Survey crews map farmland, quarries and pipelines from fields with no runway. They need an electric drone that takes off and lands vertically, then flies its route on a fixed wing while a downward camera records the ground. Two people carry it in a van, put it together beside the track without tools, and change its batteries between flights. Take-off and landing raise dust and spray, and light rain may start during a flight.

At exhibitions and in the workshop, the whole aircraft stands on a display support that uses an ordinary camera tripod. The support must also hold it while it is being put together.

The camera is chosen: its body is 100 x 74 x 42 mm, and its lens is 60 mm across and 33 mm long. Crews own chargers for 22.2 V packs.

| Need | Target or limit |
|---|---|
| Yearly volume | 120 |
| Wing span | 3.2 m |
| Payload | 2 kg, camera included |
| Supply | 44.4 V nominal |
| Cruise | 2 h at 400 W, plus 4 min of hover |
| Airspeed | survey near 70 km/h, up to 120 km/h |
| Full lift thrust | at least 1.7 times loaded weight |
| Gusts and pull-ups | 3 g |
| Touch-down | 1 m/s, on grass or gravel |
| Longest piece in the van | 1.5 m |
| Field assembly and battery change | no tools |
| Weather | dust, spray, light rain |
| Aircraft with camera, plus display support | 16 kg |
| Wing height on display | 0.9 to 1.2 m |
| Tripod thread | 3/8-16 UNC |

**Design reasoning**

**What the flight asks**

The 16 kg target leaves about 13.5 kg for the aircraft. My estimate is higher: 16.3 kg with the camera and 17.8 kg with full payload. I take 17.8 kg for the load cases.

- Energy: 2 h x 400 W + 3.55 kW x 4/60 h = 1,037 Wh.
- Flight at 3 g: the panel outboard of each seam has 64% of the half-wing's area, centred 503 mm out. With lift spread by area, the seam sees 3 x 87 N x 0.64 x 0.503 m = 84 N m.
- Touch-down: stopping 1 m/s in 8 mm of rubber gives a peak of about 1.2 kN on each of two legs.

**Going up and going forward**

1. *Four fixed lift rotors and one nose propeller.* Tilting the lift rotors would save a motor. But their 6.5 in pitch at 7,800 rpm advances only 0.165 m x 130/s = 21 m/s, or 77 km/h. The nose propeller's 10 in pitch at 9,500 rpm gives 145 km/h.

2. *The cruise drive sits in the nose.* A tail pusher would put 0.7 kg about 700 mm further aft and move the balance by 30 mm. The estimated stability margin is only 18 mm.

3. *Rotors at y = ±480 mm.* The lift propellers have a radius of 228.5 mm and the nose propeller 190.5 mm, so the tips pass more than 60 mm apart. Arms on the centre body would need it to be about 1 m wide, so they plug into the outer panels.

**Three pieces for the van**

4. *A 650 mm centre body and two panels.* Splitting the span in half leaves 1.6 m pieces, which are too long. A panel measures 1.41 m from corner to corner with its joiner drawn out. Left in, the joiner makes that 1.51 m, so it travels separately.

5. *A sliding tube joiner at each seam.* It is 7075-T6, 25.3 mm across with a 1.15 mm wall, in 25.4 mm bores. Its section modulus is 504 mm³, so 84 N m gives 167 MPa, about a third of yield. A hard landing is worse: 1.2 kN on the leg, 155 mm outside the seam, gives up to 186 N m and 369 MPa, about three quarters of yield. A 9.5 mm pin sets incidence. Two sprung thumb latches hold each panel. Their 3 mm stud grooves take a 1.52 mm slide, which allows for ply tolerance but leaves some end play.

6. *Spar and skins.* Carbon strips of 12 x 1.2 mm lie above and below a plywood web. Two root doublers help carry the web's load into 6 mm ribs, and these pass it to the joiner's sleeve. The skins are 1 mm PC-ABS. A bonded foam lattice keeps the outer ones from buckling.

7. *Two fins on the centre body.* One fin of the same shape and total area would be 1.4 times as tall. Each is 4 mm plywood, for stiffness. I estimate flutter above 220 km/h, still to be tested.

**Arms that cannot be swapped**

8. *Aluminium tubes that plug in.* Each arm slides 79 mm into its socket, and a spring button locks it. At full thrust, 85 N x 160 mm = 13.6 N m gives about 21 MPa at the socket's mouth. Dogs set at four different angles keep an arm, with its direction of rotation, out of the wrong socket. The front motor seats are 32 mm above the arm's axis and the rear ones 20 mm.

**Torque, against what each drive gives**

| Axis | Needs | Has |
|---|---|---|
| Front lift rotor | about 1.17 N m in a loaded hover | 1.2 rated, 2.2 peak |
| Rear lift rotor | slightly less | same |
| Nose propeller | about 1.0 N m in a climb | 1.0 rated, 1.5 peak |
| Elevon | 0.33 N m at 120 km/h | 0.7 rated, 1.5 peak |

9. *Direct-drive lift motors.* A loaded hover takes 80 A, against 88 A at rated torque, so the mean torque is 1.2 x (80/88)^(2/3) = 1.13 N m. The front pair carries 52% of the weight, which raises its share to 1.17. Each motor's two 696 bearings take 85 N of thrust; one is rated near 500 N static. A reducer would add mass and wear with no need for more torque.

10. *Elevons.* With a hinge coefficient of 0.5, the moment is 680 Pa x 0.022 m² x 0.044 m x 0.5 = 0.33 N m. A 17 mm servo arm drives a 25.2 mm horn, so the 1.05 N m servo gives 1.56 N m at the hinge, less friction.

**Batteries, camera and wires**

11. *Two 22.2 V, 27 Ah packs in series.* They hold 1,199 Wh. Each hangs under a tray behind a belly hatch with six hand-turned studs. A plug-in key joins the packs; pulling it isolates the aircraft. The camera hangs between them on four M4 spacers.

12. *The wires join as the parts do.* A floating connector mates at each seam. A three-pole plug at the bottom of each socket feeds its motor. AWG14 wires carry 22 A to each lift controller. Two hoses run from the pitot to the airspeed sensor.

**Standing on the ground and on show**

13. *Two front legs and two rear keels.* The feet reach z = -210 mm and the nose propeller -194.5 mm. That leaves 15 mm in a level touch-down, and about 7 mm with the soles squeezed. The keels end at -122 mm, so the aircraft rests nose up.

14. *A plywood cradle on the tripod.* Its saddles are 560 mm wide, to carry the aircraft with one panel off. A panel with its arms weighs about 3.4 kg, centred 0.6 m out. With no packs aboard, aircraft and stand weigh 10.2 kg and balance 3.4 x 0.6/10.2 = 0.20 m to that side. Tripod legs at the usual 24° would put the tipping line 0.21 m out; locked at 45°, they put it 0.45 m out. The arms still go on after both panels and come off first.

15. *Two straps for work on the stand.* Without the stand's weight, the same aircraft balances 3.4 x 0.6/7.7 = 0.27 m out, only 10 mm or so inside the saddles' ends. So two hook-and-loop straps, 25 mm wide and 1.5 m long, hold it down while panels go on or off. Each loops from nose to tail round the centre body and under both saddles, just outboard of a fin. They come off for display, which is how the model shows the aircraft.

**Making 120 a year**

- Skins and hatches: PC-ABS formed in hollow tools, then routed. The shape needs draft and an even wall.
- Ribs, bulkheads, trays, webs and fins: laser-cut plywood, so all are flat, and most locate by tabs or slots.
- Frames, fairings, collars and covers: PA12 powder printing. Most follow curved skins, and this volume does not repay moulds.
- Tubes and arm sockets: aluminium, sawn or turned, except the joiner's sleeve, which is phenolic laminate. Motor mounts: milled 6061.
- Wing cores: moulded foam with tapered cells. Keels: routed phenolic laminate. Elevons: routed spruce.
- Bought: motors, propellers, controllers, servos, packs, camera, radios, connectors, carbon strip, tripod.

**Order of assembly**

1. Slot longerons, decks and bulkheads together. Add spar tubes, trays, end ribs, latches, neck collar and neck.
2. Lay this frame in the upper shell. Fit the cruise drive, boards and wiring, then close the lower shell.
3. Build each panel's ribs, spar and sockets. Lay them in the lower skin, add the core and wiring, and close the upper skin.
4. Hang the elevons and connect their rods.
5. Build the four arms with their motors. Screw on the propellers and the fins, which then stay on.
6. In the field: thread on the keels, slide in the joiners, push the panels home, plug in the arms, strap in the packs, shut the pack hatches, insert the key.

For service, each panel's lift controllers come out on their cooling plate and the servo on its cover. Plate and cover are bedded in soft sealant, renewed each time. The cruise supply unplugs from the power board.

**Check against the brief**

| Target | Verdict |
|---|---|
| 120 a year | not shown yet: the processes chosen suit ten aircraft a month, but the hours that each one takes are still to be worked out |
| Span 3.2 m | met |
| Payload 2 kg | to be tested; included in the 17.8 kg used above |
| 44.4 V | met |
| 2 h at 400 W plus hover | to be tested; the sum uses 86% of the energy |
| 70 to 120 km/h | to be tested |
| Thrust 1.7 times weight | not met as wired, and to be tested: the motors are rated for 34.8/17.8 = 1.95, but 1.7 takes about 80 A x 1.7^1.5 = 177 A, or 44 A per lift controller, for seconds; the power key has 8 mm contacts for 200 A and the seams 4 mm ones for 60 A, because the next smaller ones bear only 150 A and 40 A; but the packs' plugs are rated at 150 A, so larger ones must replace them unless their maker allows 177 A for those seconds, and the packs' fuses and protection boards still need a check |
| 3 g | to be tested; only the joiner is worked out above |
| 1 m/s touch-down, on grass or gravel | not met with these legs, and to be tested |
| Longest piece 1.5 m | met with the joiners drawn out: 1.41 m; 1.51 m with them left in |
| No tools in the field | met, as long as propellers and fins stay on |
| Dust, spray, light rain | not met yet, and to be tested: the four body hatches have edge seals, a foam ring closes the power key's hole, and the covers under the panels are bedded in sealant; but the motors are open and need sealed bearings and coated windings, the cruise controller sits in the nose's cooling air and needs its circuit and solder joints coated, and the servo arm's slot needs a lip that closes round the moving arm, still to be worked out |
| 16 kg with support | missed: about 18.8 kg estimated |
| Display height | met: 1.065 m |
| Tripod thread | met |

The excess mass is the price of formed plastic, plywood and aluminium, which need no laminating. The specification keeps 16 kg as its target. Before release, the buyer must choose between about 18.8 kg, to be confirmed by weighing the first aircraft and its support, and dearer laminated parts, if an estimate shows that these save the missing 2.8 kg.

Other weak spots, none of which I accept yet:

- The front motors hover close to their rated torque, though only for minutes, and the nose motor climbs at its own. Both loads are estimates, so bench runs must show that the windings bear 4 min of hover and the longest climb; if not, larger motors are needed.
- Blade clearance in a level landing is small. Grass, gravel or a nose held slightly down into wind can use up 7 mm, so the legs must be longer, and thicker to bear side loads; a landing sum has to set both sizes.
- Only the packs' fuses guard the five motor feeds, because a blown fuse in a lift feed would drop the aircraft. But a shorted feed can burn, so each needs its own fuse, with a rating, still to be worked out, that passes full thrust yet saves the wire.
- Locked at 45°, the tripod's legs reach 858 mm out from their pivots instead of 382 mm, so the aircraft loads their stops 2.2 times as hard. If a stop gave way, the aircraft could fall on someone: a load test must first show that they hold.

Open points, not yet in the model that follows:

- Release waits for the stand's load test, feed fuses, the packs' check at 177 A, longer and thicker legs, the motors' bench runs, weather protection for the motors and the cruise controller, and a seal for the servo arm's slot.
- It also waits for the working hours per aircraft and the buyer's choice on mass.

design.py (build123d, millimetres) builds the pieces and their assembly, and ends with product, the parts list, where each made piece names the folder of its shop programs. Its other words: bodies: what moves as one, the first standing still; joins: how the copies of a body hold; joints: a tree, each at 0 in the pose drawn; holds_by: the pair that keeps a setting, or hand, or load; lifts_off: kept on by its weight, or free to be pulled out; stops: copies that meet at the end of a range; loops: pins that close a linkage; springs: their two ends; order: each copy with the way it comes from, and how far; show: about six seconds of the product at work; comes_out: pulls right out; yearly: how many are made in a year; spec: the ratings, loads, sizes and flows of such a product; drives: what moves each axis; tools: tool points with their payload; balances: it walks, flies, swims or balances; harnesses: wires and cables with their ends, holds and runs, cut to length. Part 1 of 4:

FILE: design.py
"""VTOL survey flying wing of 3.2 m span, resting on its display tripod."""

import functools
import math
from bisect import bisect
from collections import namedtuple

from build123d import *


# The aircraft's frame: x aft from the leading edge on the centre line, y to the right wing, z up from the chord plane.
# Copies are numbered left side first; arms go front left, front right, rear right, rear left.
LEFT, RIGHT = -1, 1
LOWER, UPPER = -1, 1
HANDS = (LEFT, RIGHT)
CHORD_PLANE = 1065  # above the floor

# ---------------------------------------------------------------- wing
WING = [  # y, leading edge, trailing edge, height of the back, depth of the belly
    (0, 0, 622, 70, 44),
    (160, 10, 607, 66, 41),
    (325, 42, 562, 55, 33),
    (480, 84, 494, 40, 25),
    (600, 120, 455, 31, 20),
    (735, 165, 444, 24, 16),
    (870, 213, 462, 20.5, 13.5),
    (1020, 267, 497, 18, 12),
    (1270, 359, 558, 14.5, 9.5),
    (1400, 416, 589, 12, 8),
    (1530, 488, 620, 8.5, 5.5),
    (1600, 535, 635, 4, 3),
]
# Fullness at nose, middle and tail of the inner and the outer section. Their reflex trims the wing in cruise, balanced 4.5% of its mean chord ahead of the neutral point
AEROFOIL = {UPPER: ((2.6, 2.95, 1.1), (2.6, 2.3, 0.3)), LOWER: ((2.75, 2.55, 3.0), (2.75, 3.5, 3.2))}
AEROFOIL_BLEND = (520, 870)
HALF_SPAN = WING[-1][0]
TAIL_EDGE = 0.5  # each skin's share of the blunt trailing edge
SKIN = 1.0
BOND = 0.1  # glue line
PARTING = 0.08  # each skin's share of the glue line on the chord plane
INSIDE = SKIN + BOND
SEAM_Y, SEAM_GAP = 325, 0.6
TRIM_R = 2  # inside corners of routed openings
FAIRING_LAND = 0.8  # the printed fairings end this thick on the skin

# ---------------------------------------------------------------- centre structure
PLY, THICK_PLY = 3, 6
SLOT = PLY + 0.2
TAB = 20
END_RIB_FACE = SEAM_Y - THICK_PLY
BAY_HALF = 75
LONGERON_Y, LONGERON_END = BAY_HALF + PLY / 2, 540
FRONT_BULKHEAD_X, MID_BULKHEAD_X, REAR_BULKHEAD_X = 67.5, 282.5, 419.5
FRONT_FACE = FRONT_BULKHEAD_X + PLY / 2
LAP_Z = 5  # where the halved joints meet
FRONT_DECK_X, FRONT_DECK_Z, FRONT_DECK_TABS = (70, 246), 47, (125, 215)
REAR_DECK_X, REAR_DECK_Z, REAR_DECK_TABS = (292, 384), 34, (312, 348)
SPAR_X, SPAR_Z, SPAR_D, SPAR_BORE = 265, 5, 28.575, 25.4
SPAR_WALL = (SPAR_D - SPAR_BORE) / 2
JOINER_D, JOINER_WALL, JOINER_Y, JOINER_FLOAT = 25.3, 1.15, (135, 675), 0.6
TUBE_PLUG, LEAD_IN = 8, 0.6
PIN_X, PIN_Z, PIN_D, PIN_Y = 410, 2, 9.525, (300, 450)
REAR_TUBE_D, REAR_TUBE_WALL, PIN_SEAT = 12.7, 1.6, (9.6, 28)
STRIP_REACH, STRIP_T = 8, 1.2  # the lap behind the leading edge's seam

# ---------------------------------------------------------------- panel structure
FACING_Y, ROOT_RIB_Y, ROOT_FACE = SEAM_Y + PLY / 2, SEAM_Y + 1.5 * PLY, SEAM_Y + 2 * PLY
Rib = namedtuple("Rib", "y thick ends windows")
RIB_A, RIB_B, RIB_C = Rib(446.5, PLY, (), [(146, 184), (206, 244), (285, 312)]), Rib(515, THICK_PLY, (), [(292, 312)]), Rib(680, THICK_PLY, (196, 292), [])
SPAR_LINE = ((167, 520), (457, 1405))
CAP_WIDTH, CAP, SKEW_SLOT, SPAR_LAP_Z, DOUBLER_END = 12, 1.2, 12, 2, 720
SOCKET_WEBS_X = (135, 195, 322)
CORE_Y, CORE_TAIL, CORE_GAP, CORE_DRAFT, CORE_CORNER = (RIB_B.y + THICK_PLY / 2 + 0.5, 1530), (428, (390, 700), 457), 1, 1.5, 3
CORE_WALL, CORE_NOSE, CORE_PITCH, CELL_DEPTH = 3, 11, 44, 36  # the cells taper from that far above and below the chord plane
CORE_BAYS = ((524, 671), (689, 1006), (1016, 1081), (1086, 1192), (1197, 1403), (1413, 1525))  # each is divided evenly into cells
LEAD_WAY, LEAD_WAY_WIDTH, LEAD_WAY_Z = ((303, 510), (303, 700), (380, 1030), (404, 1120)), 7, 1  # the servo lead's groove in the core
VENT, VENT_D = (485, 1379), 4  # lets the air out while the skins are bonded

# ---------------------------------------------------------------- seam
LATCH_X, LATCH_DEPTH, SLIDE_PAD = (110, 305), 17, (46, 15)  # depth: of the stud under the back
SEAM_PLAY = 0.8  # round studs and dowels, so that joiner and incidence pin alone locate a panel
STUD_D, STUD_NECK, STUD_THREAD, STUD_SHANK, STUD_GROOVE, STUD_POINT = 8, 5, 5, 15, THICK_PLY - 0.45, 8
GROOVE_WIDTH, TOMMY_D = 3, 2.5  # the groove leaves room for the slide's play and the tolerance of the end rib's plies
SLIDE_T, SLIDE_WIDTH, SLIDE_NECK, SLIDE_TOP, SLIDE_REACH = 1.52, 14, 10, LATCH_DEPTH + 4, THICK_PLY + SEAM_GAP
SLIDE_FOOT, SLIDE_SHOULDER, SLIDE_BEND, SLIDE_OFFSET, SLIDE_TRAVEL = -7, 10, 1.6, 2, 2
SLIDE_EYE, SLIDE_TONGUE = STUD_D + 1.2, (2.6, 4)
SPRING_D, SPRING_WIRE, SPRING_FITTED, SPRING_FREE = 4.5, 0.5, 9, 11
LATCH_EARS, LATCH_EAR_T, NUT_POCKET = 11, 4, (5.8, 2)
PLUG_X, PLUG_Z, PLUG_BODY, PLUG_SCREWS, PLUG_FLANGE, PLUG_CUP = 200, 35, (40, 10), 49, 4, 4  # wing connector
PLUG_SHROUD, PLUG_FLOAT, FLOAT_BUSH = 1, 0.8, (6, PLUG_FLANGE + 0.4)
POWER_PINS, SIGNAL_PINS = (-16, -10, 10, 16), (-6, -4, -2, 0, 2, 4, 6)
KEEL_T, KEEL_X, KEEL_SOLE, KEEL_Z = 3, (365, 556), (462, 550), -122
KEEL_DOWEL_X, KEEL_DOWEL_D = 480, 4

# ---------------------------------------------------------------- fins
FIN_Y, FIN_T = 160, 4
FIN_ROOT, FIN_TOP, FIN_CORNERS = (420, 567), ((522, 307), (624, 286)), (24, 12)
SHOE_X, SHOE_LENGTH, SHOE_WIDTH, SHOE_FLOOR, SHOE_SCREWS, FIN_TAB = 473, 86, 10, -4, 72, 54
FIN_SCREW_SEAT, FIN_SCREW_WELL = SHOE_FLOOR - 4, 9

# ---------------------------------------------------------------- lift arms
ARM_Y, ARM_Z = 480, 5
FRONT_ROTOR_X, REAR_ROTOR_X = -210, 705
ROTOR_ANGLES = (73, 67, 100, 36)
ARM_D, ARM_WALL = 31.75, 0.9
ARM_START, ARM_MOUTH, ARM_BUTTON, ARM_END = 24, 160, 182, 240  # from the rotor's axis
ARM_END_ROOM = 0.6  # the button finds its hole before the arm meets the bottom of its socket
ARM_LENGTH = ARM_END - ARM_END_ROOM - ARM_START
ARM_SPIGOT_D, ARM_SPIGOT_LENGTH, ARM_EDGE = 31.7, 81, 0.3  # the turned end that slides in the socket
SOCKET_D, SOCKET_WALL, SOCKET_BORE = 34.925, 1.7, 31.8
SOCKET_EDGE = 0.4  # chamfer round the mouth, where the hand pushes the arm in
FRONT_SOCKET_X, WIRE_PORT_X, WIRE_PORT_D = (FRONT_ROTOR_X + ARM_MOUTH, 350), (228, 295), 14  # it runs on past the joiner and holds the rear arm's tang
FRONT_SOCKET_LENGTH = FRONT_SOCKET_X[1] - FRONT_SOCKET_X[0]
ARM_PLUG, BUTTON_D, BUTTON_HOLE = 10, 6, 6.1
DOG_R, DOG, DOG_LENGTH, DOG_ANGLES = 10.2, (9, 5), 9, (45, 135, 225, 315)  # each arm's dog is clocked for its own socket
HOLDER_SCREW_HOLE, HOLDER_PIN, TAPPING_PILOT = 2.3, (3, 5), 1.7
REAR_SOCKET_LENGTH, REAR_SOCKET_NOSE, SOCKET_DEPTH = 159, 23.4, ARM_END - ARM_MOUTH + ARM_PLUG
BULLET_R = (REAR_SOCKET_LENGTH - SOCKET_DEPTH) ** 2 / (SOCKET_D - REAR_SOCKET_NOSE) + (SOCKET_D - REAR_SOCKET_NOSE) / 4
TANG_D, TANG_WALL, TANG_X, TANG_SEAT, REAR_SOCKET_WELL = 20.637, 2, (310, 432), 21, (27, 22)
MR60, MR60_PITCH, MR60_CUP, MR60_SLEEVE = (19, 8), 6, 3, 1
FRONT_RISE, REAR_RISE = 32, 20  # motor seats above the arm's axis
MOUNT_R, MOUNT_SEAT, MOUNT_FACE, MOUNT_STEP, MOUNT_END = 19, 4, ARM_START - 2, 30, 46
MOUNT_BORE, MOUNT_THROAT = 31.8, 27
LUG_WIDTH, LUG_Z, SLIT, CLAMP_X, CLAMP_Z, CLAMP_SEAT = 14, -25.5, 1.6, (34, 41.5), -21, 5.5
LEAD_X, LEAD_SLOT = 14.5, (12, 5.5)
POD_R, POD_WALL, POD_SCREW_GRIP = 27, 1.5, 4.7
FRONT_POD, REAR_POD = (-30, 21), (-22, 9)  # bottom, corner radius
LIFT_D, LIFT_HEIGHT, LIFT_PCD = 56, 28, 25
PROP_HUB, PROP_SCREWS, PROP_PILOT, PROP_CAP = (26, 8), 12, 4, (22, 1.9)
LIFT_BLADE = [(9, 15, 6, 0), (25, 19, 6, 12), (48, 36, 4.5, 19), (75, 43, 4, 17), (110, 39, 3.2, 13), (160, 29, 2.4, 9.5), (205, 19, 1.6, 7.5), (228.5, 11, 1, 6.5)]  # radius, chord, thickness, pitch angle
# The feet reach below the nose propeller's disc, so that an open blade clears the ground in a level touch-down
LEG_X, LEG_D, LEG_TOP, LEG_BOSS_Z, LEG_BOSS_RADII, FOOT_Z = 78, 9.525, -15, -80, (7.5, 13.5), -210
FOOT, FOOT_SOLE = (22, 34), 18

# ---------------------------------------------------------------- cruise drive
NECK_Z, NECK_D, NECK_WALL = -4, 50.8, 1.5
FIREWALL_X, FIREWALL_T, FIREWALL_LIP = -80, 8.5, 1.5
NECK_SEAT = 48.6
FIREWALL_SPIGOT, FIREWALL_BORE, FIREWALL_DUCT = NECK_SEAT - 0.1, 12, (15, 13)
AIR_HOLE_D, AIR_HOLE_R, AIR_HOLE_ANGLES, AIR_OUTLET_X, AIR_OUTLET_D = 5, 20.3, (22, 68, 112), 24, 12
BUNG_X, BUNG, BUNG_HOLE = 40, (50, 10), (7, 10)
COLLAR_X, COLLAR_WALL, COLLAR_CHEEK, COLLAR_FLANGE = (8, FRONT_FACE - PLY - BOND), 2, 4, 132  # holds the neck in the nose
NECK_LENGTH = FRONT_FACE - FIREWALL_X - FIREWALL_LIP
CRUISE_D, CRUISE_LENGTH, CRUISE_PCD = 50, 54, 30
COWL_D, COWL_AHEAD, COWL_BEHIND, COWL_SEAT = 60, 52, 36, 27.5
COWL_SCREW_ANGLES, COWL_SCREW_Z = (90, 0, 270), -5
NOSE_PROP_X, NOSE_PROP_ANGLE, NOSE_HUB_T, NOSE_PIVOT = -145, 5, 12, COWL_D / 2 + 6  # the blades fold back beside the cowl
NOSE_BLADE = [(44, 7, 6, 0), (56, 17, 6, 24), (74, 28, 4.5, 30), (100, 33, 3.6, 22), (140, 29, 2.6, 16), (175, 17, 1.6, 13), (190.5, 7, 1, 12)]
FAIRING_ROWS = [(-43.5, 27, 27), (-25, 27, 27), (-10, 29.5, 27.3), (2, 37, 28.5), (14, 48, 30), (40, 50, 30.5), (66, 40, 27)]  # x, half width, half height
SHEET = 1.52  # cooling plates
SHELF_X, SHELF_WIDTH, SHELF_LENGTH, SHELF_FLANGE, SHELF_BEND, SHELF_ESC = 16.2, 30, 94, 6.4, 1.6, 64
ESC, ESC_SCREWS, ESC_LEAD_Z = (56, 30, 14), 44, 9

# ---------------------------------------------------------------- elevons
HINGE_LINE = ((447, 1022), (582, 1528))
HINGE_Y = (1049, 1222, 1287, 1503)
HINGE_GAP, END_GAP = 1.2, 1.5
KNUCKLE_R, HINGE_PIN_D, LEAF, LEAF_HOLES = 1.4, 1.2, (14, 15, 0.8), (8.4, 7.5)  # holes: from the pin, apart
ELEVON_WEDGE, ELEVON_BEVEL, ELEVON_EDGE, ELEVON_THROW = 11.5, 30, 1.2, 20
HORN_AT, HORN_SCREWS = 118, (16, 28)
SERVO_AHEAD, SERVO_BELOW, SERVO_ARM = 52, 8.2, 17  # from the hinge
SERVO_CASE, SERVO_OUTPUT, SERVO_EARS, LEVER_T, BALL_D, BALL_WIDTH = (30, 10, 30), 7, 36, 3, 4.8, 5
HORN_LENGTH, LINK_LENGTH = SERVO_BELOW + SERVO_ARM, 16
LINK_AT = HORN_AT + LEVER_T / 2 + BALL_WIDTH / 2
SERVO_POSTS = ((383, 1110), (421, 1110))

# ---------------------------------------------------------------- bays and equipment
Bay = namedtuple("Bay", "x y length width ledge turn")  # clear opening; ledge: fore and aft
LEDGE, FRAME_LAP, FRAME_T, COAMING, HATCH_GAP, HATCH_CORNER = 11, 6, 2.5, 14, 0.5, 10
SCREW_MARGIN, RIM, SEAL, SEAL_SQUEEZED = 6.5, (1.8, 12), (3, 2), 1.4
DRAIN_D, TAIL_DRAIN_X = 2.5, 430
TURN_STUD_D, TURN_SOCKET, TURN_SEAT, TURN_WIRE = 4, (6.4, 7), 2, (1, 6)  # quarter-turn fasteners; wire: diameter, depth
REBATE_NOTCH = 5  # where the seal's rebate opens into the bore of a quarter-turn socket
PACK_BAY = Bay(170, 198, 165, 200, LEDGE, 0)
CAMERA_BAY = Bay(172, 0, 170, 110, LEDGE, 0)
AVIONICS_BAY = Bay(351, 0, 96, 110, LEDGE, 0)
ESC_BAY = Bay(185, 388, 76, 70, 3, 0)
SERVO_BAY = Bay(417, 1139, 46, 46, 2, -15)
PLATE_SEAT, ESC_PITCH = 2.6, 34
PACK, PACK_X, PACK_Y, PACK_NOSE, PACK_SOCKET = (145, 175, 50), 166, 207.5, (50, 20, 30), 17.5
STOP, STOP_GAP, STOP_PAD = (40, 18), 3, (32, 14, 4)  # the pads take up the packs' tolerance and swelling
TRAY_Z, TRAY_HALF, TRAY_TABS = 28, PACK[0] / 2 + STOP_GAP + PLY, ((172, 232), (155, 240))
STRAP_Y, STRAP, PACK_TIE, WING_TIE = (155, 260), (20, 1.2), (118, 46), (160, 109)
SPACER = 50
BOARD_T, BOARD_CORNER = 1.6, 3
POWER_BOARD_X, POWER_BOARD, POWER_HOLE = 106, (68, 104), 4.3
POWER_HOLES = [(x, y) for x in (-12, 28) for y in (-46, 46)]  # all within the camera bay's opening
PACK_PADS, PACK_PAD_HOLE = {"J1": ((4, -19), (19, -19)), "J2": ((19, 19), (4, 19))}, 5.6
KEY_X, KEY_D, KEY_PITCH, KEY_PIN, KEY_SOCKET, KEY_TAIL, KEY_LENGTH = 125, 28, 14, (8, 14), (14, 26, 26), 5, 13
KEY_SEAL = (36, 4)  # outside diameter, thickness
PILOT_X, PILOT_BOARD, PILOT_HOLES, PILOT_HOLE, DAMPER = 340, (68, 68), (58, 58), 3.2, 8
CAMERA_X, CAMERA, LENS, CAMERA_POSTS, CAMERA_SCREWS, CAMERA_PLATE_T = 196, (100, 74, 42), (60, 33), (70, 92), (84, 58), 1.9
WINDOW_D, WINDOW_Z, WINDOW_T = 54, -40.5, 2
DOME_X, DOME_Y, DOME_D, DOME_DEPTH = 306, 107, 18, 26
TAIL_SCREW_X, TAIL_SCREW_Y, DIPOLE_X, DIPOLE = 574, 30, 561, (6, 100)
PITOT_Y, PITOT_D, PITOT_TIP, PITOT_PORTS, PITOT_NIPPLE, SENSOR_Y = 230, 4, -40, (77, 85), 8, 125
MODEM, RECEIVER, OVERRIDE, RADIO_X = (56, 30, 13), (50, 28, 12), (40, 16, 8), 355
RECEIVER_Z, OVERRIDE_Z, AIRSPEED_SENSOR = -8, 20, (16, 26, 22)
SWITCH_X, SWITCH_BODY = 520, (9, 13, 11)

# ---------------------------------------------------------------- display stand
TRIPOD_X, TRIPOD_TOP, TRIPOD_PIVOT, TRIPOD_FOOT_R, TRIPOD_ANGLE, COLUMN_END = 358, -84, (42, -195), 900, 77.5, -500  # legs at 45 degrees, to carry the aircraft with one panel off
TRIPOD_STUD = 9.525  # 3/8-16 UNC, ISO 1222
CRADLE_PLY, CRADLE_X, CRADLE_BASE = 9, (FRONT_BULKHEAD_X, REAR_BULKHEAD_X), (110, 186)
RAIL_TOP, SADDLE_HALF, SADDLE_FOOT, SADDLE_LAP, SADDLE_PAD = -48, 280, -64, -56, 3

BASE = (Align.CENTER, Align.CENTER, Align.MIN)
HANG = (Align.CENTER, Align.CENTER, Align.MAX)


# ================================================================ the wing's surface
@functools.cache
def station(y):
    """Leading edge, trailing edge, back and belly at y, on fair curves through the rows."""
    rows = [(-WING[1][0], *WING[1][1:]), *WING]
    k = min(bisect([row[0] for row in rows], abs(y)), len(rows) - 1)

    def slope(i, c):
        a, b = rows[i - 1], rows[i]
        before = (b[c] - a[c]) / (b[0] - a[0])
        if i + 1 == len(rows):
            return before
        n = rows[i + 1]
        after = (n[c] - b[c]) / (n[0] - b[0])
        return (before * (n[0] - b[0]) + after * (b[0] - a[0])) / (n[0] - a[0])

    h = rows[k][0] - rows[k - 1][0]
    t = (abs(y) - rows[k - 1][0]) / h
    return [(1 - t) ** 2 * ((1 + 2 * t) * rows[k - 1][c] + t * h * slope(k - 1, c)) + t * t * ((3 - 2 * t) * rows[k][c] + (t - 1) * h * slope(k, c)) for c in range(1, 5)]


def height(x, y, side, depth=0):
    """z of the back or belly, or of the surface that lies depth inside it."""
    nose, tail, back, belly = station(y)
    out = min(max((abs(y) - AEROFOIL_BLEND[0]) / (AEROFOIL_BLEND[1] - AEROFOIL_BLEND[0]), 0), 1)
    a, b, c = (inner + (outer - inner) * out * out * (3 - 2 * out) for inner, outer in zip(*AEROFOIL[side]))
    high = back if side == UPPER else belly

    def curve(s):
        return high * math.sqrt(s) * (1 - s) * (a * (1 - s) ** 2 + 2 * b * s * (1 - s) + c * s * s) + TAIL_EDGE * s

    s = max((x - nose - depth) / (tail - nose - depth), 0)
    rise = (curve(s + 1e-8) - curve(s)) / 1e-8 / (tail - nose)
    return side * (curve(s) - depth * (math.hypot(1, rise) - rise * (1 - s) + 0.3 * (1 - math.sqrt(s)) ** 30))


def steps(a, b, count):
    return [a + (b - a) * k / count for k in range(count + 1)]


def closed(points, *corners):
    """A spline through the points, closed by straight lines over the corners."""
    points = [Vector(p) for p in points]
    back = [points[-1], *map(Vector, corners), points[0]]
    return Wire([Edge.make_spline(points, parameters=list(range(len(points)))), *(Edge.make_line(a, b) for a, b in zip(back, back[1:]))])


def half_section(y, side, depth):
    nose, tail = station(y)[:2]
    points = [(x, y, height(x, y, side, depth)) for x in (nose + depth + (tail - nose - depth) * t * t for t in steps(0, 1, 18))]
    floor = -2 * side * depth
    return closed(points, (tail, y, floor), *([(nose + depth, y, floor)] if depth else []))


@functools.cache
def half_wing(y0, y1, side, depth=0):
    """The wing above or below the chord plane; with depth, the room inside its skin."""
    return Solid.make_loft([half_section(y, side, depth) for y in steps(y0, y1, max(round((y1 - y0) / 40), 4))])


@functools.cache
def patch(x, y, length, width, side, depth):
    """A block of the wing about (x, y), bounded on one side by the surface at that depth."""
    x0, x1, far = x - length / 2, x + length / 2, -side * 90
    return Solid.make_loft([closed([(u, v, height(u, v, side, depth)) for u in steps(x0, x1, 10)], (x1, v, far), (x0, v, far)) for v in steps(y - width / 2, y + width / 2, 6)])


def nose_line(y, depth, reach):
    """Points at that depth inside both skins, round the leading edge from and to reach behind it."""
    spots = [(station(y)[0] + depth + (reach - depth) * t * t, t) for t in steps(-1, 1, 32 if reach > STRIP_REACH else 12)]
    return [Vector(x, y, height(x, y, UPPER if t > 0 else LOWER, depth) if t else 0) for x, t in spots]


def wing_nose(y0, y1, reach):
    """The room inside the skins, from the leading edge to reach(y) behind it."""
    return Solid.make_loft([closed(nose_line(y, INSIDE, reach(y))) for y in steps(y0, y1, max(round((y1 - y0) / 40), 4))])


def band(outer, inner):
    """The face between two rows of points."""
    turns = list(range(len(outer)))
    return Face(Wire([Edge.make_spline(outer, parameters=turns), Edge.make_line(outer[-1], inner[-1]), Edge.make_spline(inner[::-1], parameters=turns), Edge.make_line(inner[0], outer[0])]))


def web(a, b, start, thick=PLY, depth=INSIDE):
    """Outline of an upright plate that fills the wing from plan point a to b; its abscissa begins at start."""
    a, b = Vector(a), Vector(b)
    way, length = (b - a).normalized(), (b - a).length
    across = Vector(-way.Y, way.X) * thick / 2
    spots = [length * (t - 0.12 * math.sin(2 * math.pi * t)) for t in steps(0, 1, 24)]

    def edge(side):
        return [Vector(start + u, side * min(side * height(p.X, p.Y, side, depth) for p in (a + way * u + across, a + way * u - across))) for u in spots]

    low, top, turns = edge(LOWER), edge(UPPER)[::-1], list(range(len(spots)))
    return Face(Wire([Edge.make_spline(low, parameters=turns), Edge.make_line(low[-1], top[0]), Edge.make_spline(top, parameters=turns), Edge.make_line(top[-1], low[0])]))


def rib_outline(y, thick=PLY, start=None, end=None):
    nose, tail = station(y)[:2]
    start, end = start or round(nose + 5), end or round(tail - 0.12 * (tail - nose))
    return web((start, y), (end, y), start, thick)


def tube_notch(y, z, side, radius, free, out):
    """Plan of the notch where a tube along x, of radius(x), leaves a skin: it runs inside the wing at x = free and outside at x = out."""
    half = math.sqrt(radius(out) ** 2 - min(side * z, 0) ** 2)
    points = []
    for offset in (half * math.sin(a) / math.sin(1.25) for a in steps(-1.25, 1.25, 12)):
        a, b = free, out
        for _ in range(30):
            x = (a + b) / 2
            clear = side * (height(x, y + offset, side, SKIN) - z)
            a, b = (x, b) if math.hypot(offset, max(clear, 0)) > radius(x) + 1e-6 and station(y + offset)[0] < x < station(y + offset)[1] else (a, x)
        points.append((a, y + offset))
    return Face(closed(points, (out, y + half), (out, y - half)))


def oblong(x0, x1, y0, y1, corner=0):
    face = Face(Wire.make_polygon([(x0, y0), (x1, y0), (x1, y1), (x0, y1)]))
    return face.fillet_2d(corner, face.vertices()) if corner else face


def turned(*points):
    """Half section of a piece that is round about z, from (radius, z) corners."""
    return Face(Wire.make_polygon([(r, 0, z) for r, z in points]))


def along(line, y):
    (x0, y0), (x1, y1) = line
    return x0 + (x1 - x0) * (y - y0) / (y1 - y0)


def handed(part, hand):
    return part if hand == RIGHT else mirror(part, Plane.XZ)


# ================================================================ places
def place(origin, z=(0, 0, 1), x=(1, 0, 0)):
    return Plane(origin, x_dir=x, z_dir=z).location


def opposite(spot):
    """The place on the left that answers one on the right, for a piece that is symmetric about its own XZ plane."""
    plane = Plane(spot)
    return place(*((v.X, -v.Y, v.Z) for v in (plane.origin, plane.z_dir, plane.x_dir)))


def both(*spots):
    return [*map(opposite, spots), *spots]


def within(frames, *spots):
    return [frame * spot for frame in frames for spot in spots]


def corners(size, z=0):
    return [Pos(i * size[0] / 2, j * size[1] / 2, z) for i in (-1, 1) for j in (-1, 1)]


def bolt_circle(d, z=0):
    return [Rot(0, 0, a) * Pos(d / 2, 0, z) for a in (45, -45, 135, -135)]


def on_skin(x, y, side):
    """A place on the outer surface, its z pointing out."""
    slopes = (height(x + 0.5, y, side) - height(x - 0.5, y, side), height(x, y + 0.5, side) - height(x, y - 0.5, side))
    return place((x, y, height(x, y, side)), (-side * slopes[0], -side * slopes[1], side), (1, 0, slopes[0]))


def bay_place(bay):
    return Pos(bay.x, bay.y) * Rot(0, 0, bay.turn)


def bay_pattern(bay):
    return bay.length - 24, bay.width + 2 * SCREW_MARGIN


def bay_holes(bay):
    """Two on each side; the wide pack hatches have one more at the front and one at the back."""
    return [*corners(bay_pattern(bay)), *(Pos(k * (bay.length / 2 + SCREW_MARGIN), 0) for k in (-1, 1) if bay == PACK_BAY)]


def bay_screws(bay):
    return [on_skin(spot.position.X, spot.position.Y, LOWER) for spot in within([bay_place(bay)], *bay_holes(bay))]


def bay_drain(bay):
    return on_skin(bay.x + bay.length / 2 - 8, max(bay.y - bay.width / 2 + 8, 0), LOWER)


def latch_mark(x):
    """A stud's place in the outline of a seam rib, square to the back."""
    y = SEAM_Y + SEAM_GAP
    lean = round(math.degrees(math.atan(height(x + 0.5, y, UPPER) - height(x - 0.5, y, UPPER))))
    return Pos(x, round(height(x, y, UPPER), 1)) * Rot(0, 0, lean) * Pos(0, -LATCH_DEPTH)


def hinge_frame(x, y):
    """A frame on the hinge axis, x outboard along it, leaning so that a leaf lies on the back at (x, y)."""
    reach = HINGE.inverse() * Pos(x, y, height(x, y, UPPER))
    return HINGE * Rot(math.degrees(math.atan((reach.position.Z + KNUCKLE_R) / reach.position.Y)), 0, 0)


HERE, FLIP = Location(), Rot(180, 0, 0)
AIRCRAFT = Pos(0, 0, CHORD_PLANE)
SPANWISE, CHORDWISE = Rot(-90, 0, 0), Rot(0, 90, 0)  # turn a piece's z along y or x

ARMS = [Pos(x, hand * ARM_Y, ARM_Z) * Rot(0, 0, turn) for x, hand, turn in ((FRONT_ROTOR_X, LEFT, 0), (FRONT_ROTOR_X, RIGHT, 0), (REAR_ROTOR_X, RIGHT, 180), (REAR_ROTOR_X, LEFT, 180))]
SEATS = [arm * Pos(0, 0, rise) for arm, rise in zip(ARMS, (FRONT_RISE, FRONT_RISE, REAR_RISE, REAR_RISE))]
ROTORS = [Pos(seat.position) * Rot(0, 0, angle) for seat, angle in zip(SEATS, ROTOR_ANGLES)]
PROPS = within(ROTORS, Pos(0, 0, LIFT_HEIGHT))
CLAMP_SCREWS = [Pos(x, CLAMP_SEAT, CLAMP_Z) * SPANWISE for x in CLAMP_X]
ARM_ENDS = within(ARMS, Pos(ARM_END, 0, 0) * CHORDWISE)
CONTACTS = [end * Rot(0, 0, angle) for end, angle in zip(ARM_ENDS, DOG_ANGLES)]
ARM_CONTACTS = within(CONTACTS, Pos(0, 0, -ARM_END_ROOM))

NOSE = place((FIREWALL_X, 0, NECK_Z), (-1, 0, 0), (0, 0, 1))
NOSE_ROTOR = NOSE * Rot(0, 0, 90 - NOSE_PROP_ANGLE)
NOSE_HUB = NOSE_ROTOR * Pos(0, 0, FIREWALL_X - NOSE_PROP_X)
NOSE_BLADES = within([NOSE_HUB], HERE, Rot(0, 0, 180))
COWL_SCREWS = [Rot(0, 0, a) * Pos(COWL_SEAT, 0, COWL_SCREW_Z) * CHORDWISE for a in COWL_SCREW_ANGLES]
AIR_HOLES = [Rot(0, 0, k * a) * Pos(AIR_HOLE_R, 0) for a in AIR_HOLE_ANGLES for k in (-1, 1)]
SHELF = NOSE * Pos(0, 0, -FIREWALL_T)
SHELF_SEAT = place((SHELF_X, 0, -SHELF_ESC), (-1, 0, 0), (0, 0, 1))

LATCH_MARKS = [latch_mark(x) for x in LATCH_X]
LATCHES = both(*(Pos(0, END_RIB_FACE) * Plane.XZ.location * mark * place((0, 0), (0, 1, 0), (0, 0, 1)) for mark in LATCH_MARKS))
LATCH_NUTS = [Pos(LATCH_EAR_T, j * LATCH_EARS, 0) * CHORDWISE for j in (-1, 1)]
STUDS = both(*(place((mark.position.X, SEAM_Y, mark.position.Y), (0, -1, 0)) for mark in LATCH_MARKS))
RECEPTACLES = both(place((PLUG_X, END_RIB_FACE, PLUG_Z), (0, -1, 0)))
FLOAT_BUSHES = within(RECEPTACLES, *(Pos(k * PLUG_SCREWS / 2, 0) for k in (-1, 1)))
WING_PLUGS = both(place((PLUG_X, ROOT_FACE, PLUG_Z), (0, 1, 0)))
SHOES = both(Pos(SHOE_X, FIN_Y, 0))

HINGE_ENDS = [Vector(x, y, height(x, y, UPPER) + KNUCKLE_R + BOND) for x, y in HINGE_LINE]
HINGE_AXIS = (HINGE_ENDS[1] - HINGE_ENDS[0]).normalized()
HINGE = place(HINGE_ENDS[0], HINGE_AXIS.cross(Vector(0, 0, 1)).cross(HINGE_AXIS), HINGE_AXIS)  # y points forward
ELEVON = hinge_frame(station(HINGE_Y[2])[1], HINGE_Y[2])
HINGE_AT = [(y - HINGE_LINE[0][1]) / HINGE_AXIS.Y for y in HINGE_Y]
FIXED_LEAVES = both(*(hinge_frame(along(HINGE_LINE, y) - LEAF[0], y) * Pos(u, 0, 0) * Rot(0, 0, 90) for y, u in zip(HINGE_Y, HINGE_AT)))
MOVING_LEAVES = both(*(ELEVON * Pos(u, 0, 0) * Rot(0, 0, -90) for u in HINGE_AT))
LEAF_SCREWS = [Pos(LEAF_HOLES[0], k * LEAF_HOLES[1] / 2, LEAF[2] - KNUCKLE_R) for k in (-1, 1)]
SPAR_SCREWS, ELEVON_SCREWS = (within(leaves[len(HINGE_Y):], *LEAF_SCREWS) for leaves in (FIXED_LEAVES, MOVING_LEAVES))
POST_SCREWS = [on_skin(x, y, UPPER) for x, y in SERVO_POSTS]
VENT_PLACE = on_skin(*VENT, UPPER)
HORN = ELEVON * Pos(HORN_AT, 0, 0) * Rot(0, 0, -90)
SERVO_AXLE = HINGE * place((HORN_AT - LEVER_T / 2 - 1, SERVO_AHEAD, -SERVO_BELOW), (0, 1, 0))
SERVO_SCREWS = [SERVO_AXLE * place((-SERVO_CASE[0] / 2, -1, SERVO_CASE[2] / 2 - SERVO_OUTPUT + k * SERVO_EARS / 2), (0, -1, 0)) for k in (-1, 1)]
BALLS = both(*(HINGE * place((LINK_AT, ahead, -HORN_LENGTH), (1, 0, 0), (0, way, 0)) for ahead, way in ((SERVO_AHEAD, -1), (0, 1))))

COOLER = on_skin(ESC_BAY.x, ESC_BAY.y, LOWER) * Pos(0, 0, -PLATE_SEAT)
COOLER_SCREWS = within([COOLER], *corners(bay_pattern(ESC_BAY)))
FRONT_ESC, REAR_ESC = (COOLER * FLIP * Pos(0, j * ESC_PITCH / 2, 0) for j in (1, -1))
ESCS = [opposite(FRONT_ESC), FRONT_ESC, REAR_ESC, opposite(REAR_ESC), SHELF * SHELF_SEAT]
TURN_STUDS = both(*bay_screws(PACK_BAY))
HATCH_SCREWS = [*bay_screws(CAMERA_BAY), *bay_screws(AVIONICS_BAY), *both(*bay_screws(SERVO_BAY))]

SPACER_FOOT = FRONT_DECK_Z - SPACER
POWER_PLACE = Pos(POWER_BOARD_X, 0, SPACER_FOOT - BOARD_T)
KEY_PLACE = Pos(KEY_X, 0, SPACER_FOOT - BOARD_T)
CAMERA_PLACE = Pos(CAMERA_X, 0, SPACER_FOOT)
SPACERS = [*within([POWER_PLACE], *(Pos(x, y, BOARD_T) for x, y in POWER_HOLES)), *within([CAMERA_PLACE], *corners(CAMERA_POSTS))]
PILOT_PLACE = Pos(PILOT_X, 0, REAR_DECK_Z - DAMPER) * FLIP
DAMPERS = within([Pos(PILOT_X, 0, REAR_DECK_Z - DAMPER)], *corners(PILOT_HOLES))
PACKS = both(place((PACK_X, PACK_Y, TRAY_Z - PACK[2] / 2), (0, -1, 0)))
STOP_Y = PACK[1] / 2 + STOP_GAP + PLY / 2
STOPS = [Pos(x, PACK_Y + y) * Rot(0, 0, turn)  # y points at the pack
         for x, y, turn in ((PACK_X - TRAY_HALF + PLY / 2, 0, -90), (PACK_X + TRAY_HALF - PLY / 2, 0, 90), (PACK_X - 50, -STOP_Y, 0), (PACK_X - 36, STOP_Y, 180))]
MODEM_PLACE = place((RADIO_X, -BAY_HALF, 0), (0, 1, 0))
RECEIVER_PLACE, OVERRIDE_PLACE = (place((RADIO_X, BAY_HALF, z), (0, -1, 0)) for z in (RECEIVER_Z, OVERRIDE_Z))
DOMES = both(on_skin(DOME_X, DOME_Y, UPPER))
TAIL_SCREWS = both(on_skin(TAIL_SCREW_X, TAIL_SCREW_Y, UPPER))
SWITCH = on_skin(SWITCH_X, 0, LOWER)
TAIL_DRAIN = on_skin(TAIL_DRAIN_X, 0, LOWER)

TRIPOD = Pos(TRIPOD_X, 0, 0) * Rot(0, 0, TRIPOD_ANGLE)
LEG_REACH = Vector(TRIPOD_FOOT_R - TRIPOD_PIVOT[0], 0, 12 - CHORD_PLANE - TRIPOD_PIVOT[1])
TRIPOD_LEGS = [TRIPOD * Rot(0, 0, a) * place((TRIPOD_PIVOT[0], 0, TRIPOD_PIVOT[1]), LEG_REACH, (0, 1, 0)) for a in (0, 120, 240)]


# ================================================================ skins and hatches
def bay_outline(bay, more):
    """The hole in the skin over a bay's ledge, grown by more."""
    x, y = bay.length / 2 + bay.ledge + more, bay.width / 2 + LEDGE + more
    return oblong(-x, x, -y, y, HATCH_CORNER + more)


def bay_opening(bay, more=0):
    x, y = bay.length / 2 + more, bay.width / 2 + more
    return oblong(-x, x, -y, y, 5 + more)


def layer(bay, outline, outer, inner):
    """What lies over an outline between two depths under the belly."""
    prism = Solid.extrude(bay_place(bay) * Pos(0, 0, 20) * outline, (0, 0, -90))
    block = functools.partial(patch, bay.x, bay.y, bay.length + 48, bay.width + 56, LOWER)
    return (prism & block(outer)) - block(inner)


def rear_socket_radius(x):
    """The bullet nose of a rear socket is one arc."""
    ahead = max(REAR_ROTOR_X - ARM_MOUTH - SOCKET_DEPTH - x, 0)
    return SOCKET_D / 2 - BULLET_R + math.sqrt(BULLET_R ** 2 - ahead ** 2)


def latch_notch(x, hand):
    y0, y1 = sorted((hand * (END_RIB_FACE - SLIDE_T - 0.7), hand * (SEAM_Y + 8)))
    return oblong(x - SLIDE_NECK / 2 - 2, x + SLIDE_NECK / 2 + 2, y0, y1, TRIM_R)


def shell_openings(side):
    with BuildSketch() as plan:
        add(tube_notch(0, NECK_Z, side, lambda x: NECK_D / 2 + 0.3, 100, -12))
        add(oblong(10, station(PITOT_Y)[0] + 5, PITOT_Y - PITOT_D / 2 - 0.2, PITOT_Y + PITOT_D / 2 + 0.2, TRIM_R))
        if side == UPPER:
            add([latch_notch(x, hand) for x in LATCH_X for hand in HANDS])
            with Locations(*SHOES):
                RectangleRounded(SHOE_LENGTH + 0.8, SHOE_WIDTH + 0.8, 3.4)
            with Locations(*both(Pos(DOME_X, DOME_Y))):
                Circle(DOME_D / 2 + 0.4)
        else:
            for bay in (PACK_BAY, PACK_BAY._replace(y=-PACK_BAY.y), CAMERA_BAY, AVIONICS_BAY):
                add(bay_place(bay) * bay_outline(bay, 0))
            with Locations(*SHOES), GridLocations(SHOE_SCREWS, 0, 2, 1):
                Circle(FIN_SCREW_WELL / 2)
    return plan.sketch


def skin_openings(side):
    (_, inner), (_, outer) = HINGE_LINE
    with BuildSketch() as plan:
        Polygon((along(HINGE_LINE, inner) - HINGE_GAP / 2, inner), (station(inner)[1] + 12, inner), (station(outer)[1] + 12, outer), (along(HINGE_LINE, outer) - HINGE_GAP / 2, outer), align=None)
        fillet(plan.vertices(), TRIM_R)
        add(tube_notch(ARM_Y, ARM_Z, side, lambda x: SOCKET_D / 2 + 0.3, 180, 66))
        add(tube_notch(ARM_Y, ARM_Z, side, lambda x: rear_socket_radius(x) + 0.3, 365, 516))
        add(oblong(KEEL_X[0] - TRIM_R, station(SEAM_Y)[1] + 8, SEAM_Y - 8, SEAM_Y + KEEL_T + 0.2, TRIM_R))
        if side == LOWER:
            add([bay_place(bay) * bay_outline(bay, 0) for bay in (ESC_BAY, SERVO_BAY)])
    return plan.sketch


SHELL_HOLES = {UPPER: [(spot, 3.2) for spot in TAIL_SCREWS], LOWER: [(SWITCH, 6.4), (TAIL_DRAIN, DRAIN_D)]}
SKIN_HOLES = {UPPER: [*((spot, 2.4) for spot in (*SPAR_SCREWS, *POST_SCREWS)), (VENT_PLACE, VENT_D)], LOWER: []}


def hatch_holes(bay):
    return [*((spot, TURN_STUD_D + 0.2 if bay == PACK_BAY else 3.4) for spot in bay_screws(bay)), (bay_drain(bay), DRAIN_D)]


def hatch_windows(bay):
    return [(CAMERA_X, WINDOW_D), (KEY_X, KEY_D + 1)] if bay == CAMERA_BAY else []


def make_centre_shell(side):
    with BuildPart() as shell:
        add(half_wing(BOND - SEAM_Y, SEAM_Y - BOND, side))
        add(half_wing(-SEAM_Y - 2, SEAM_Y + 2, side, SKIN), mode=Mode.SUBTRACT)
        split(bisect_by=Plane((0, 0, side * PARTING), z_dir=(0, 0, side)))
        extrude(shell_openings(side), 90, both=True, mode=Mode.SUBTRACT)
        for spot, d in SHELL_HOLES[side]:
            with Locations(spot):
                Hole(d / 2, 3)
    return shell.part


@functools.cache
def right_skin(side):
    with BuildPart() as skin:
        add(half_wing(SEAM_Y + SEAM_GAP, HALF_SPAN, side))
        add(half_wing(SEAM_Y, HALF_SPAN - SKIN, side, SKIN), mode=Mode.SUBTRACT)
        split(bisect_by=Plane((0, 0, side * PARTING), z_dir=(0, 0, side)))
        extrude(skin_openings(side), 90, both=True, mode=Mode.SUBTRACT)
        for spot, d in SKIN_HOLES[side]:
            with Locations(spot):
                Hole(d / 2, 3)
    return skin.part


def make_panel_skin(side, hand):
    return handed(right_skin(side), hand)


def make_hatch(bay, hand=RIGHT):
    with BuildPart() as hatch:
        add(layer(bay, bay_outline(bay, -HATCH_GAP), 0, SKIN))
        for spot, d in hatch_holes(bay):
            with Locations(spot):
                Hole(d / 2, 3)
        for x, d in hatch_windows(bay):
            with Locations((x, 0)):
                Hole(d / 2, 60)
    return handed(hatch.part, hand)


def make_hatch_rim(bay, hand=RIGHT):
    """Bonded on a hatch, it keeps the sheet down on the seal between the screws."""
    with BuildPart() as rim:
        add(layer(bay, bay_opening(bay, -0.4), SKIN + BOND / 2, SKIN + RIM[1]))
        extrude(bay_place(bay) * bay_opening(bay, -0.4 - RIM[0]), 90, both=True, mode=Mode.SUBTRACT)
    return handed(rim.part, hand)


def seal_rebate(bay):
    """The quarter-turn sockets stand too near the seal for a wall, so the rebate is notched through to their bores."""
    with BuildSketch() as rebate:
        add(bay_opening(bay, SEAL[0] + 0.2))
        if bay == PACK_BAY:
            pitch, across = bay_pattern(bay)
            Rectangle(bay.length + 2 * SCREW_MARGIN, REBATE_NOTCH)
            with GridLocations(pitch, 0, 2, 1):
                Rectangle(REBATE_NOTCH, across)
    return rebate.face()


def make_hatch_frame(bay, hand=RIGHT):
    """Bonded inside the belly: a ledge with bosses for the inserts. The large bays have a coaming that stiffens the cut-out, and a rebate for the seal."""
    seat = SKIN + BOND / 2
    bore, boss = (TURN_SOCKET[0] / 2, 6.5) if bay == PACK_BAY else (2, 4)
    with BuildPart() as frame:
        if bay == SERVO_BAY:  # two posts carry the servo's pull to the upper skin as well
            with Locations(*SERVO_POSTS):
                Cylinder(3.6, 40)
            for side, depth in ((UPPER, seat), (LOWER, seat + 1)):
                add(patch(bay.x, bay.y, 100, 90, side, depth), mode=Mode.INTERSECT)
            with Locations(*POST_SCREWS):
                Hole(TAPPING_PILOT / 2, 8)
        add(layer(bay, bay_outline(bay, FRAME_LAP), seat, seat + FRAME_T))
        with Locations(*within(bay_screws(bay), Pos(0, 0, -seat - 1.5))):
            Cylinder(bore + 2.2, boss, align=HANG)
        if bay.ledge == LEDGE:
            add(layer(bay, bay_opening(bay, 2), seat + 1, seat + COAMING))
        extrude(bay_place(bay) * bay_opening(bay), 90, both=True, mode=Mode.SUBTRACT)
        if bay.ledge == LEDGE:
            add(layer(bay, seal_rebate(bay), 0, SKIN + SEAL_SQUEEZED), mode=Mode.SUBTRACT)
        with Locations(*bay_screws(bay)):
            Hole(bore, boss + 6)
    return handed(frame.part, hand)


def make_hatch_seal(bay, hand=RIGHT):
    """Foam tape against the dust and spray that the rotors raise; the hatch squeezes it by 30%."""
    with BuildPart() as seal:
        add(layer(bay, bay_opening(bay, SEAL[0]), SKIN + SEAL_SQUEEZED - SEAL[1], SKIN + SEAL_SQUEEZED))
        extrude(bay_place(bay) * bay_opening(bay), 90, both=True, mode=Mode.SUBTRACT)
    return handed(seal.part, hand)


def make_cooler_frame(hand):
    with BuildPart() as frame:
        add(layer(ESC_BAY, bay_outline(ESC_BAY, FRAME_LAP), INSIDE, PLATE_SEAT + FRAME_T))
        with Locations(*COOLER_SCREWS):
            Cylinder(4.2, 5.5, align=HANG)
        extrude(COOLER * bay_outline(ESC_BAY, 0.2), 6, mode=Mode.SUBTRACT)
        extrude(COOLER * bay_opening(ESC_BAY), 12, both=True, mode=Mode.SUBTRACT)
        with Locations(*COOLER_SCREWS):
            Hole(2, 8)
    return handed(frame.part, hand)


def make_cooling_plate():
    with BuildPart() as plate:
        with BuildSketch():
            add(bay_outline(ESC_BAY, -HATCH_GAP))
            with Locations(*corners(bay_pattern(ESC_BAY)), *corners((ESC_SCREWS, ESC_PITCH))):
                Circle(1.7, mode=Mode.SUBTRACT)
        extrude(amount=SHEET)
    return plate.part


def make_key_seal():
    """Glued inside the camera hatch, it keeps spray out round the power key, which stretches its bore from 26 to 28."""
    with BuildPart() as seal:
        add(layer(CAMERA_BAY, disc(KEY_X - CAMERA_BAY.x, 0, KEY_SEAL[0]), SKIN + BOND / 2, SKIN + KEY_SEAL[1]))
        with Locations((KEY_X, 0)):
            Hole(KEY_D / 2, 60)
    return seal.part


def make_window_bezel():
    with BuildPart() as bezel:
        with Locations((CAMERA_X, 0, WINDOW_Z + WINDOW_T)):
            Cylinder(WINDOW_D / 2 + 7, 10, align=HANG)
            CounterBoreHole(WINDOW_D / 2, WINDOW_D / 2 + 5, WINDOW_T, 12)
        add(patch(CAMERA_X, 0, 80, 80, LOWER, INSIDE), mode=Mode.INTERSECT)
    return bezel.part


# ================================================================ centre structure
def window(x0, x1, y):
    """A lightening window that leaves a rim of up to 6 mm in a rib."""
    top, low = (side * min(side * height(x, y, side, INSIDE) for x in (x0 + 3, x1 - 3)) for side in (UPPER, LOWER))
    rim = min(6, (top - low) / 4)
    return oblong(x0, x1, round(low + rim), round(top - rim), min(8, round(top - low) / 6))


def mortise(x, z, thick=PLY, length=TAB):
    return oblong(x - length / 2 - 0.1, x + length / 2 + 0.1, z - 0.1, z + thick + 0.1)


def halving(x, side, width=SLOT, level=LAP_Z):
    return oblong(x - width / 2, x + width / 2, *sorted((level, side * 90)))


def disc(x, y, d):
    return Pos(x, y) * Face(Wire.make_circle(d / 2))


def plug_window(play):
    x, z = PLUG_BODY[0] / 2 + play, PLUG_BODY[1] / 2 + play
    return oblong(PLUG_X - x, PLUG_X + x, PLUG_Z - z, PLUG_Z + z, 2)

def make_longeron():
    with BuildPart() as longeron:
        with BuildSketch(Plane.XZ):
            add(rib_outline(LONGERON_Y, start=FRONT_FACE, end=LONGERON_END))
            add(oblong(FRONT_FACE - PLY, FRONT_FACE + 1, -TAB / 2, TAB / 2))
            add([halving(x, UPPER) for x in (MID_BULKHEAD_X, REAR_BULKHEAD_X)], mode=Mode.SUBTRACT)
            add([mortise(x, z) for z, tabs in ((FRONT_DECK_Z, FRONT_DECK_TABS), (REAR_DECK_Z, REAR_DECK_TABS)) for x in tabs], mode=Mode.SUBTRACT)
            add([mortise(x, TRAY_Z, THICK_PLY) for x in TRAY_TABS[0]], mode=Mode.SUBTRACT)
            add([disc(SPAR_X, SPAR_Z, SPAR_D + 0.2), disc(PIN_X, PIN_Z, REAR_TUBE_D + 0.2)], mode=Mode.SUBTRACT)
            add([oblong(78, 156, -24, 42, 10), oblong(168, 240, -30, 20, 10), oblong(292, 318, -22, 22, 8), window(432, 500, LONGERON_Y)], mode=Mode.SUBTRACT)  # cable ways
        extrude(amount=PLY / 2, both=True)
    return longeron.part


def make_bulkhead(x):
    with BuildPart() as bulkhead:
        with BuildSketch(Plane.XZ):
            add(web((x, -END_RIB_FACE), (x, END_RIB_FACE), -END_RIB_FACE))
            add(oblong(-SEAM_Y, SEAM_Y, *bulkhead_tab(x)))
            if x == FRONT_BULKHEAD_X:
                add([disc(0, NECK_Z, NECK_D + 0.2), disc(PITOT_Y, 0, PITOT_D + 0.2)], mode=Mode.SUBTRACT)
                with GridLocations(2 * LONGERON_Y, 0, 2, 1):
                    Rectangle(SLOT, TAB + 0.2, mode=Mode.SUBTRACT)
                with Locations((0, 8)), GridLocations(364, 0, 2, 1):
                    RectangleRounded(64, 46, 10, mode=Mode.SUBTRACT)
            else:
                add([halving(hand * LONGERON_Y, LOWER) for hand in HANDS], mode=Mode.SUBTRACT)
                for y0, y1 in ((-62, 62), (92, 138), (182, 296), (-138, -92), (-296, -182)):
                    far = max(-y0, y1)
                    add(oblong(y0, y1, round(height(x, far, LOWER) + 10), round(height(x, far, UPPER) - 10), 8), mode=Mode.SUBTRACT)
        extrude(amount=PLY / 2, both=True)
    return bulkhead.part


def bulkhead_tab(x):
    """Bottom and top of the tenon that a bulkhead has in each end rib."""
    return {FRONT_BULKHEAD_X: (-4, 12), MID_BULKHEAD_X: (-21, -9), REAR_BULKHEAD_X: (10, 18)}[x]


def make_end_rib(facing=False):
    """The facing doubles the end rib on the seam's side, and sinks the heads of its screws."""
    y, hole = SEAM_Y - THICK_PLY / 2, 7 if facing else 3.4
    with BuildPart() as rib:
        with BuildSketch(Plane.XZ):
            add(rib_outline(y, THICK_PLY, end=525))
            add([plug_window(PLUG_FLOAT), disc(SPAR_X, SPAR_Z, SPAR_D + 0.2), disc(PIN_X, PIN_Z, REAR_TUBE_D + 0.2), disc(KEEL_DOWEL_X, 0, KEEL_DOWEL_D + SEAM_PLAY)], mode=Mode.SUBTRACT)
            for x in (FRONT_BULKHEAD_X, MID_BULKHEAD_X, REAR_BULKHEAD_X):
                add(oblong(x - SLOT / 2, x + SLOT / 2, bulkhead_tab(x)[0] - 0.1, bulkhead_tab(x)[1] + 0.1), mode=Mode.SUBTRACT)
            add([mortise(x, TRAY_Z, THICK_PLY, TAB / 2) for x in TRAY_TABS[1]], mode=Mode.SUBTRACT)
            floor = SLIDE_FOOT - SPRING_FITTED
            well = disc(0, floor + 1, 3) if facing else oblong(-2.6, 2.6, floor, SLIDE_FOOT + 0.2)  # the spring's room drains into the seam
            with Locations(*LATCH_MARKS):
                add([well, disc(0, 0, STUD_D + SEAM_PLAY), *(disc(k * LATCH_EARS, 0, hole) for k in (-1, 1))], mode=Mode.SUBTRACT)
            add([*plug_holes(hole), oblong(150, 236, -21, 18, 10), window(328, 392, y)], mode=Mode.SUBTRACT)
        extrude(amount=PLY / 2, both=True)
    return rib.part


def plug_holes(d):
    return [disc(PLUG_X + k * PLUG_SCREWS / 2, PLUG_Z, d) for k in (-1, 1)]


def make_deck(ends, tabs, posts, hole, windows):
    with BuildPart() as deck:
        with BuildSketch():
            add(oblong(*ends, -BAY_HALF, BAY_HALF))
            add([oblong(x - TAB / 2, x + TAB / 2, -BAY_HALF - PLY, BAY_HALF + PLY) for x in tabs])
            add([disc(post.position.X, post.position.Y, hole) for post in posts], mode=Mode.SUBTRACT)
            add([oblong(x - size / 2, x + size / 2, -size / 2, size / 2, 8) for x, size in windows], mode=Mode.SUBTRACT)
        extrude(amount=PLY)
    return deck.part


def make_front_deck():
    with BuildPart() as deck:
        add(make_deck(FRONT_DECK_X, FRONT_DECK_TABS, SPACERS, 4.5, [(POWER_BOARD_X, 48), (CAMERA_X, 64)]))
        with Locations(*both(Pos(*PACK_TIE))), GridLocations(16, 0, 2, 1):
            Box(PLY, 5, 2 * PLY, mode=Mode.SUBTRACT)  # slots for the ties of the pack leads
    return deck.part


def make_avionics_tray():
    return make_deck(REAR_DECK_X, REAR_DECK_TABS, DAMPERS, 3.4, [(PILOT_X, 40)])


def make_pack_tray():
    """Built upright: x along the chord, z outboard."""
    x0, x1, inner = PACK_X - TRAY_HALF, PACK_X + TRAY_HALF, BAY_HALF + PLY
    with BuildPart() as tray:
        with BuildSketch(Plane.XZ):
            add(oblong(x0, x1, inner, 282))
            add(oblong(x0 - 10, 150, inner - 10, PACK_Y - STOP_Y - PLY / 2, 8), mode=Mode.SUBTRACT)  # cable way
            add([oblong(x - TAB / 2, x + TAB / 2, BAY_HALF, inner) for x in TRAY_TABS[0]])
            add([oblong(x - 8.5, x + 8.5, 270, END_RIB_FACE) for x in TRAY_TABS[1]])
            add([oblong(x - TAB / 4, x + TAB / 4, END_RIB_FACE, SEAM_Y) for x in TRAY_TABS[1]])
            add(oblong(STOPS[3].position.X - TAB, TRAY_TABS[1][0], 270, PACK_Y + STOP_Y + PLY / 2, 5))
            with Locations((PACK_X, PACK_Y)):
                RectangleRounded(100, 66, 10, mode=Mode.SUBTRACT)
            with Locations((PACK_X + 32, 115)):
                RectangleRounded(56, 36, 10, mode=Mode.SUBTRACT)
            with Locations(*STOPS):
                Rectangle(TAB + 0.2, SLOT, mode=Mode.SUBTRACT)
        extrude(amount=THICK_PLY / 2, both=True)
    return tray.part


def make_pack_stop():
    with BuildPart() as stop:
        with BuildSketch(Plane.XZ) as outline:
            add(oblong(-STOP[0] / 2, STOP[0] / 2, -STOP[1], 0))
            fillet(outline.vertices().group_by(Axis.Y)[0], 6)
            add(oblong(-TAB / 2, TAB / 2, 0, THICK_PLY))
        extrude(amount=PLY / 2, both=True)
    return stop.part


def make_stop_pad():
    with BuildPart() as pad:
        Box(*STOP_PAD, align=BASE)
    return pad.part


def make_nose_strip(y0, y1, hand):
    """Both skins lap on it behind the seam of the leading edge."""
    with BuildPart() as strip:
        loft([band(nose_line(y, INSIDE, STRIP_REACH), nose_line(y, INSIDE + STRIP_T, STRIP_REACH)) for y in steps(y0, y1, 7)])
        if y0 < hand * PITOT_Y < y1:
            with Locations(Pos(0, PITOT_Y) * CHORDWISE):
                Hole(PITOT_D / 2 + BOND, FRONT_FACE)
    return handed(strip.part, hand)


def make_centre_strip(hand):
    return make_nose_strip(NECK_D / 2 + COLLAR_CHEEK + 1, END_RIB_FACE - 0.5, hand)


def make_panel_strip(hand):
    return make_nose_strip(ROOT_FACE + 0.5, RIB_A.y - PLY / 2 - 0.5, hand)


def make_tube(d, wall, length, holes=()):
    """A length of tube along z; holes are (z, angle, diameter), through one wall."""
    with BuildPart() as tube:
        with BuildSketch():
            Circle(d / 2)
            Circle(d / 2 - wall, mode=Mode.SUBTRACT)
        extrude(amount=length)
        for z, angle, hole in holes:
            with Locations(Pos(0, 0, z) * Rot(0, 0, angle) * CHORDWISE):
                Cylinder(hole / 2, d, align=BASE, mode=Mode.SUBTRACT)
    return tube.part


SOCKET_HOLES = [(ARM_BUTTON - ARM_MOUTH, 180, BUTTON_HOLE), (SOCKET_DEPTH - ARM_PLUG / 2, 0, HOLDER_SCREW_HOLE)]
CROSS_HOLES = [(SPAR_X, 28.7), *((x, WIRE_PORT_D) for x in WIRE_PORT_X)]  # for the joiner's sleeve and the motors' leads
TUBES = {  # diameter, wall, length, holes
    "Main spar tube": (SPAR_D, SPAR_WALL, 2 * SEAM_Y),
    "Rear spar tube": (REAR_TUBE_D, REAR_TUBE_WALL, 2 * SEAM_Y),
    "Joiner": (JOINER_D, JOINER_WALL, JOINER_Y[1] - JOINER_Y[0] - 2 * JOINER_FLOAT),
    "Joiner sleeve": (SPAR_D, SPAR_WALL, JOINER_Y[1] + TUBE_PLUG - SEAM_Y),
    "Neck": (NECK_D, NECK_WALL, NECK_LENGTH, [*((-COWL_SCREW_Z - FIREWALL_LIP, a, 3.4) for a in COWL_SCREW_ANGLES), (AIR_OUTLET_X - FIREWALL_X - FIREWALL_LIP, 180, AIR_OUTLET_D)]),
    "Arm": (ARM_D, ARM_WALL, ARM_LENGTH, [(ARM_BUTTON - ARM_START, 180, BUTTON_HOLE), (ARM_LENGTH - ARM_PLUG / 2, 0, HOLDER_PIN[0])]),
    "Front socket": (SOCKET_D, SOCKET_WALL, FRONT_SOCKET_LENGTH, [*SOCKET_HOLES, *((x - FRONT_SOCKET_X[0], angle, d) for x, d in CROSS_HOLES for angle in (90, 270))]),
    "Socket tang": (TANG_D, TANG_WALL, TANG_X[1] - TANG_X[0]),
}


def make_rod(d, length, edge=0.5):
    with BuildPart() as rod:
        Cylinder(d / 2, length, align=BASE)
        if edge:
            chamfer(rod.edges().filter_by(GeomType.CIRCLE), edge)
    return rod.part
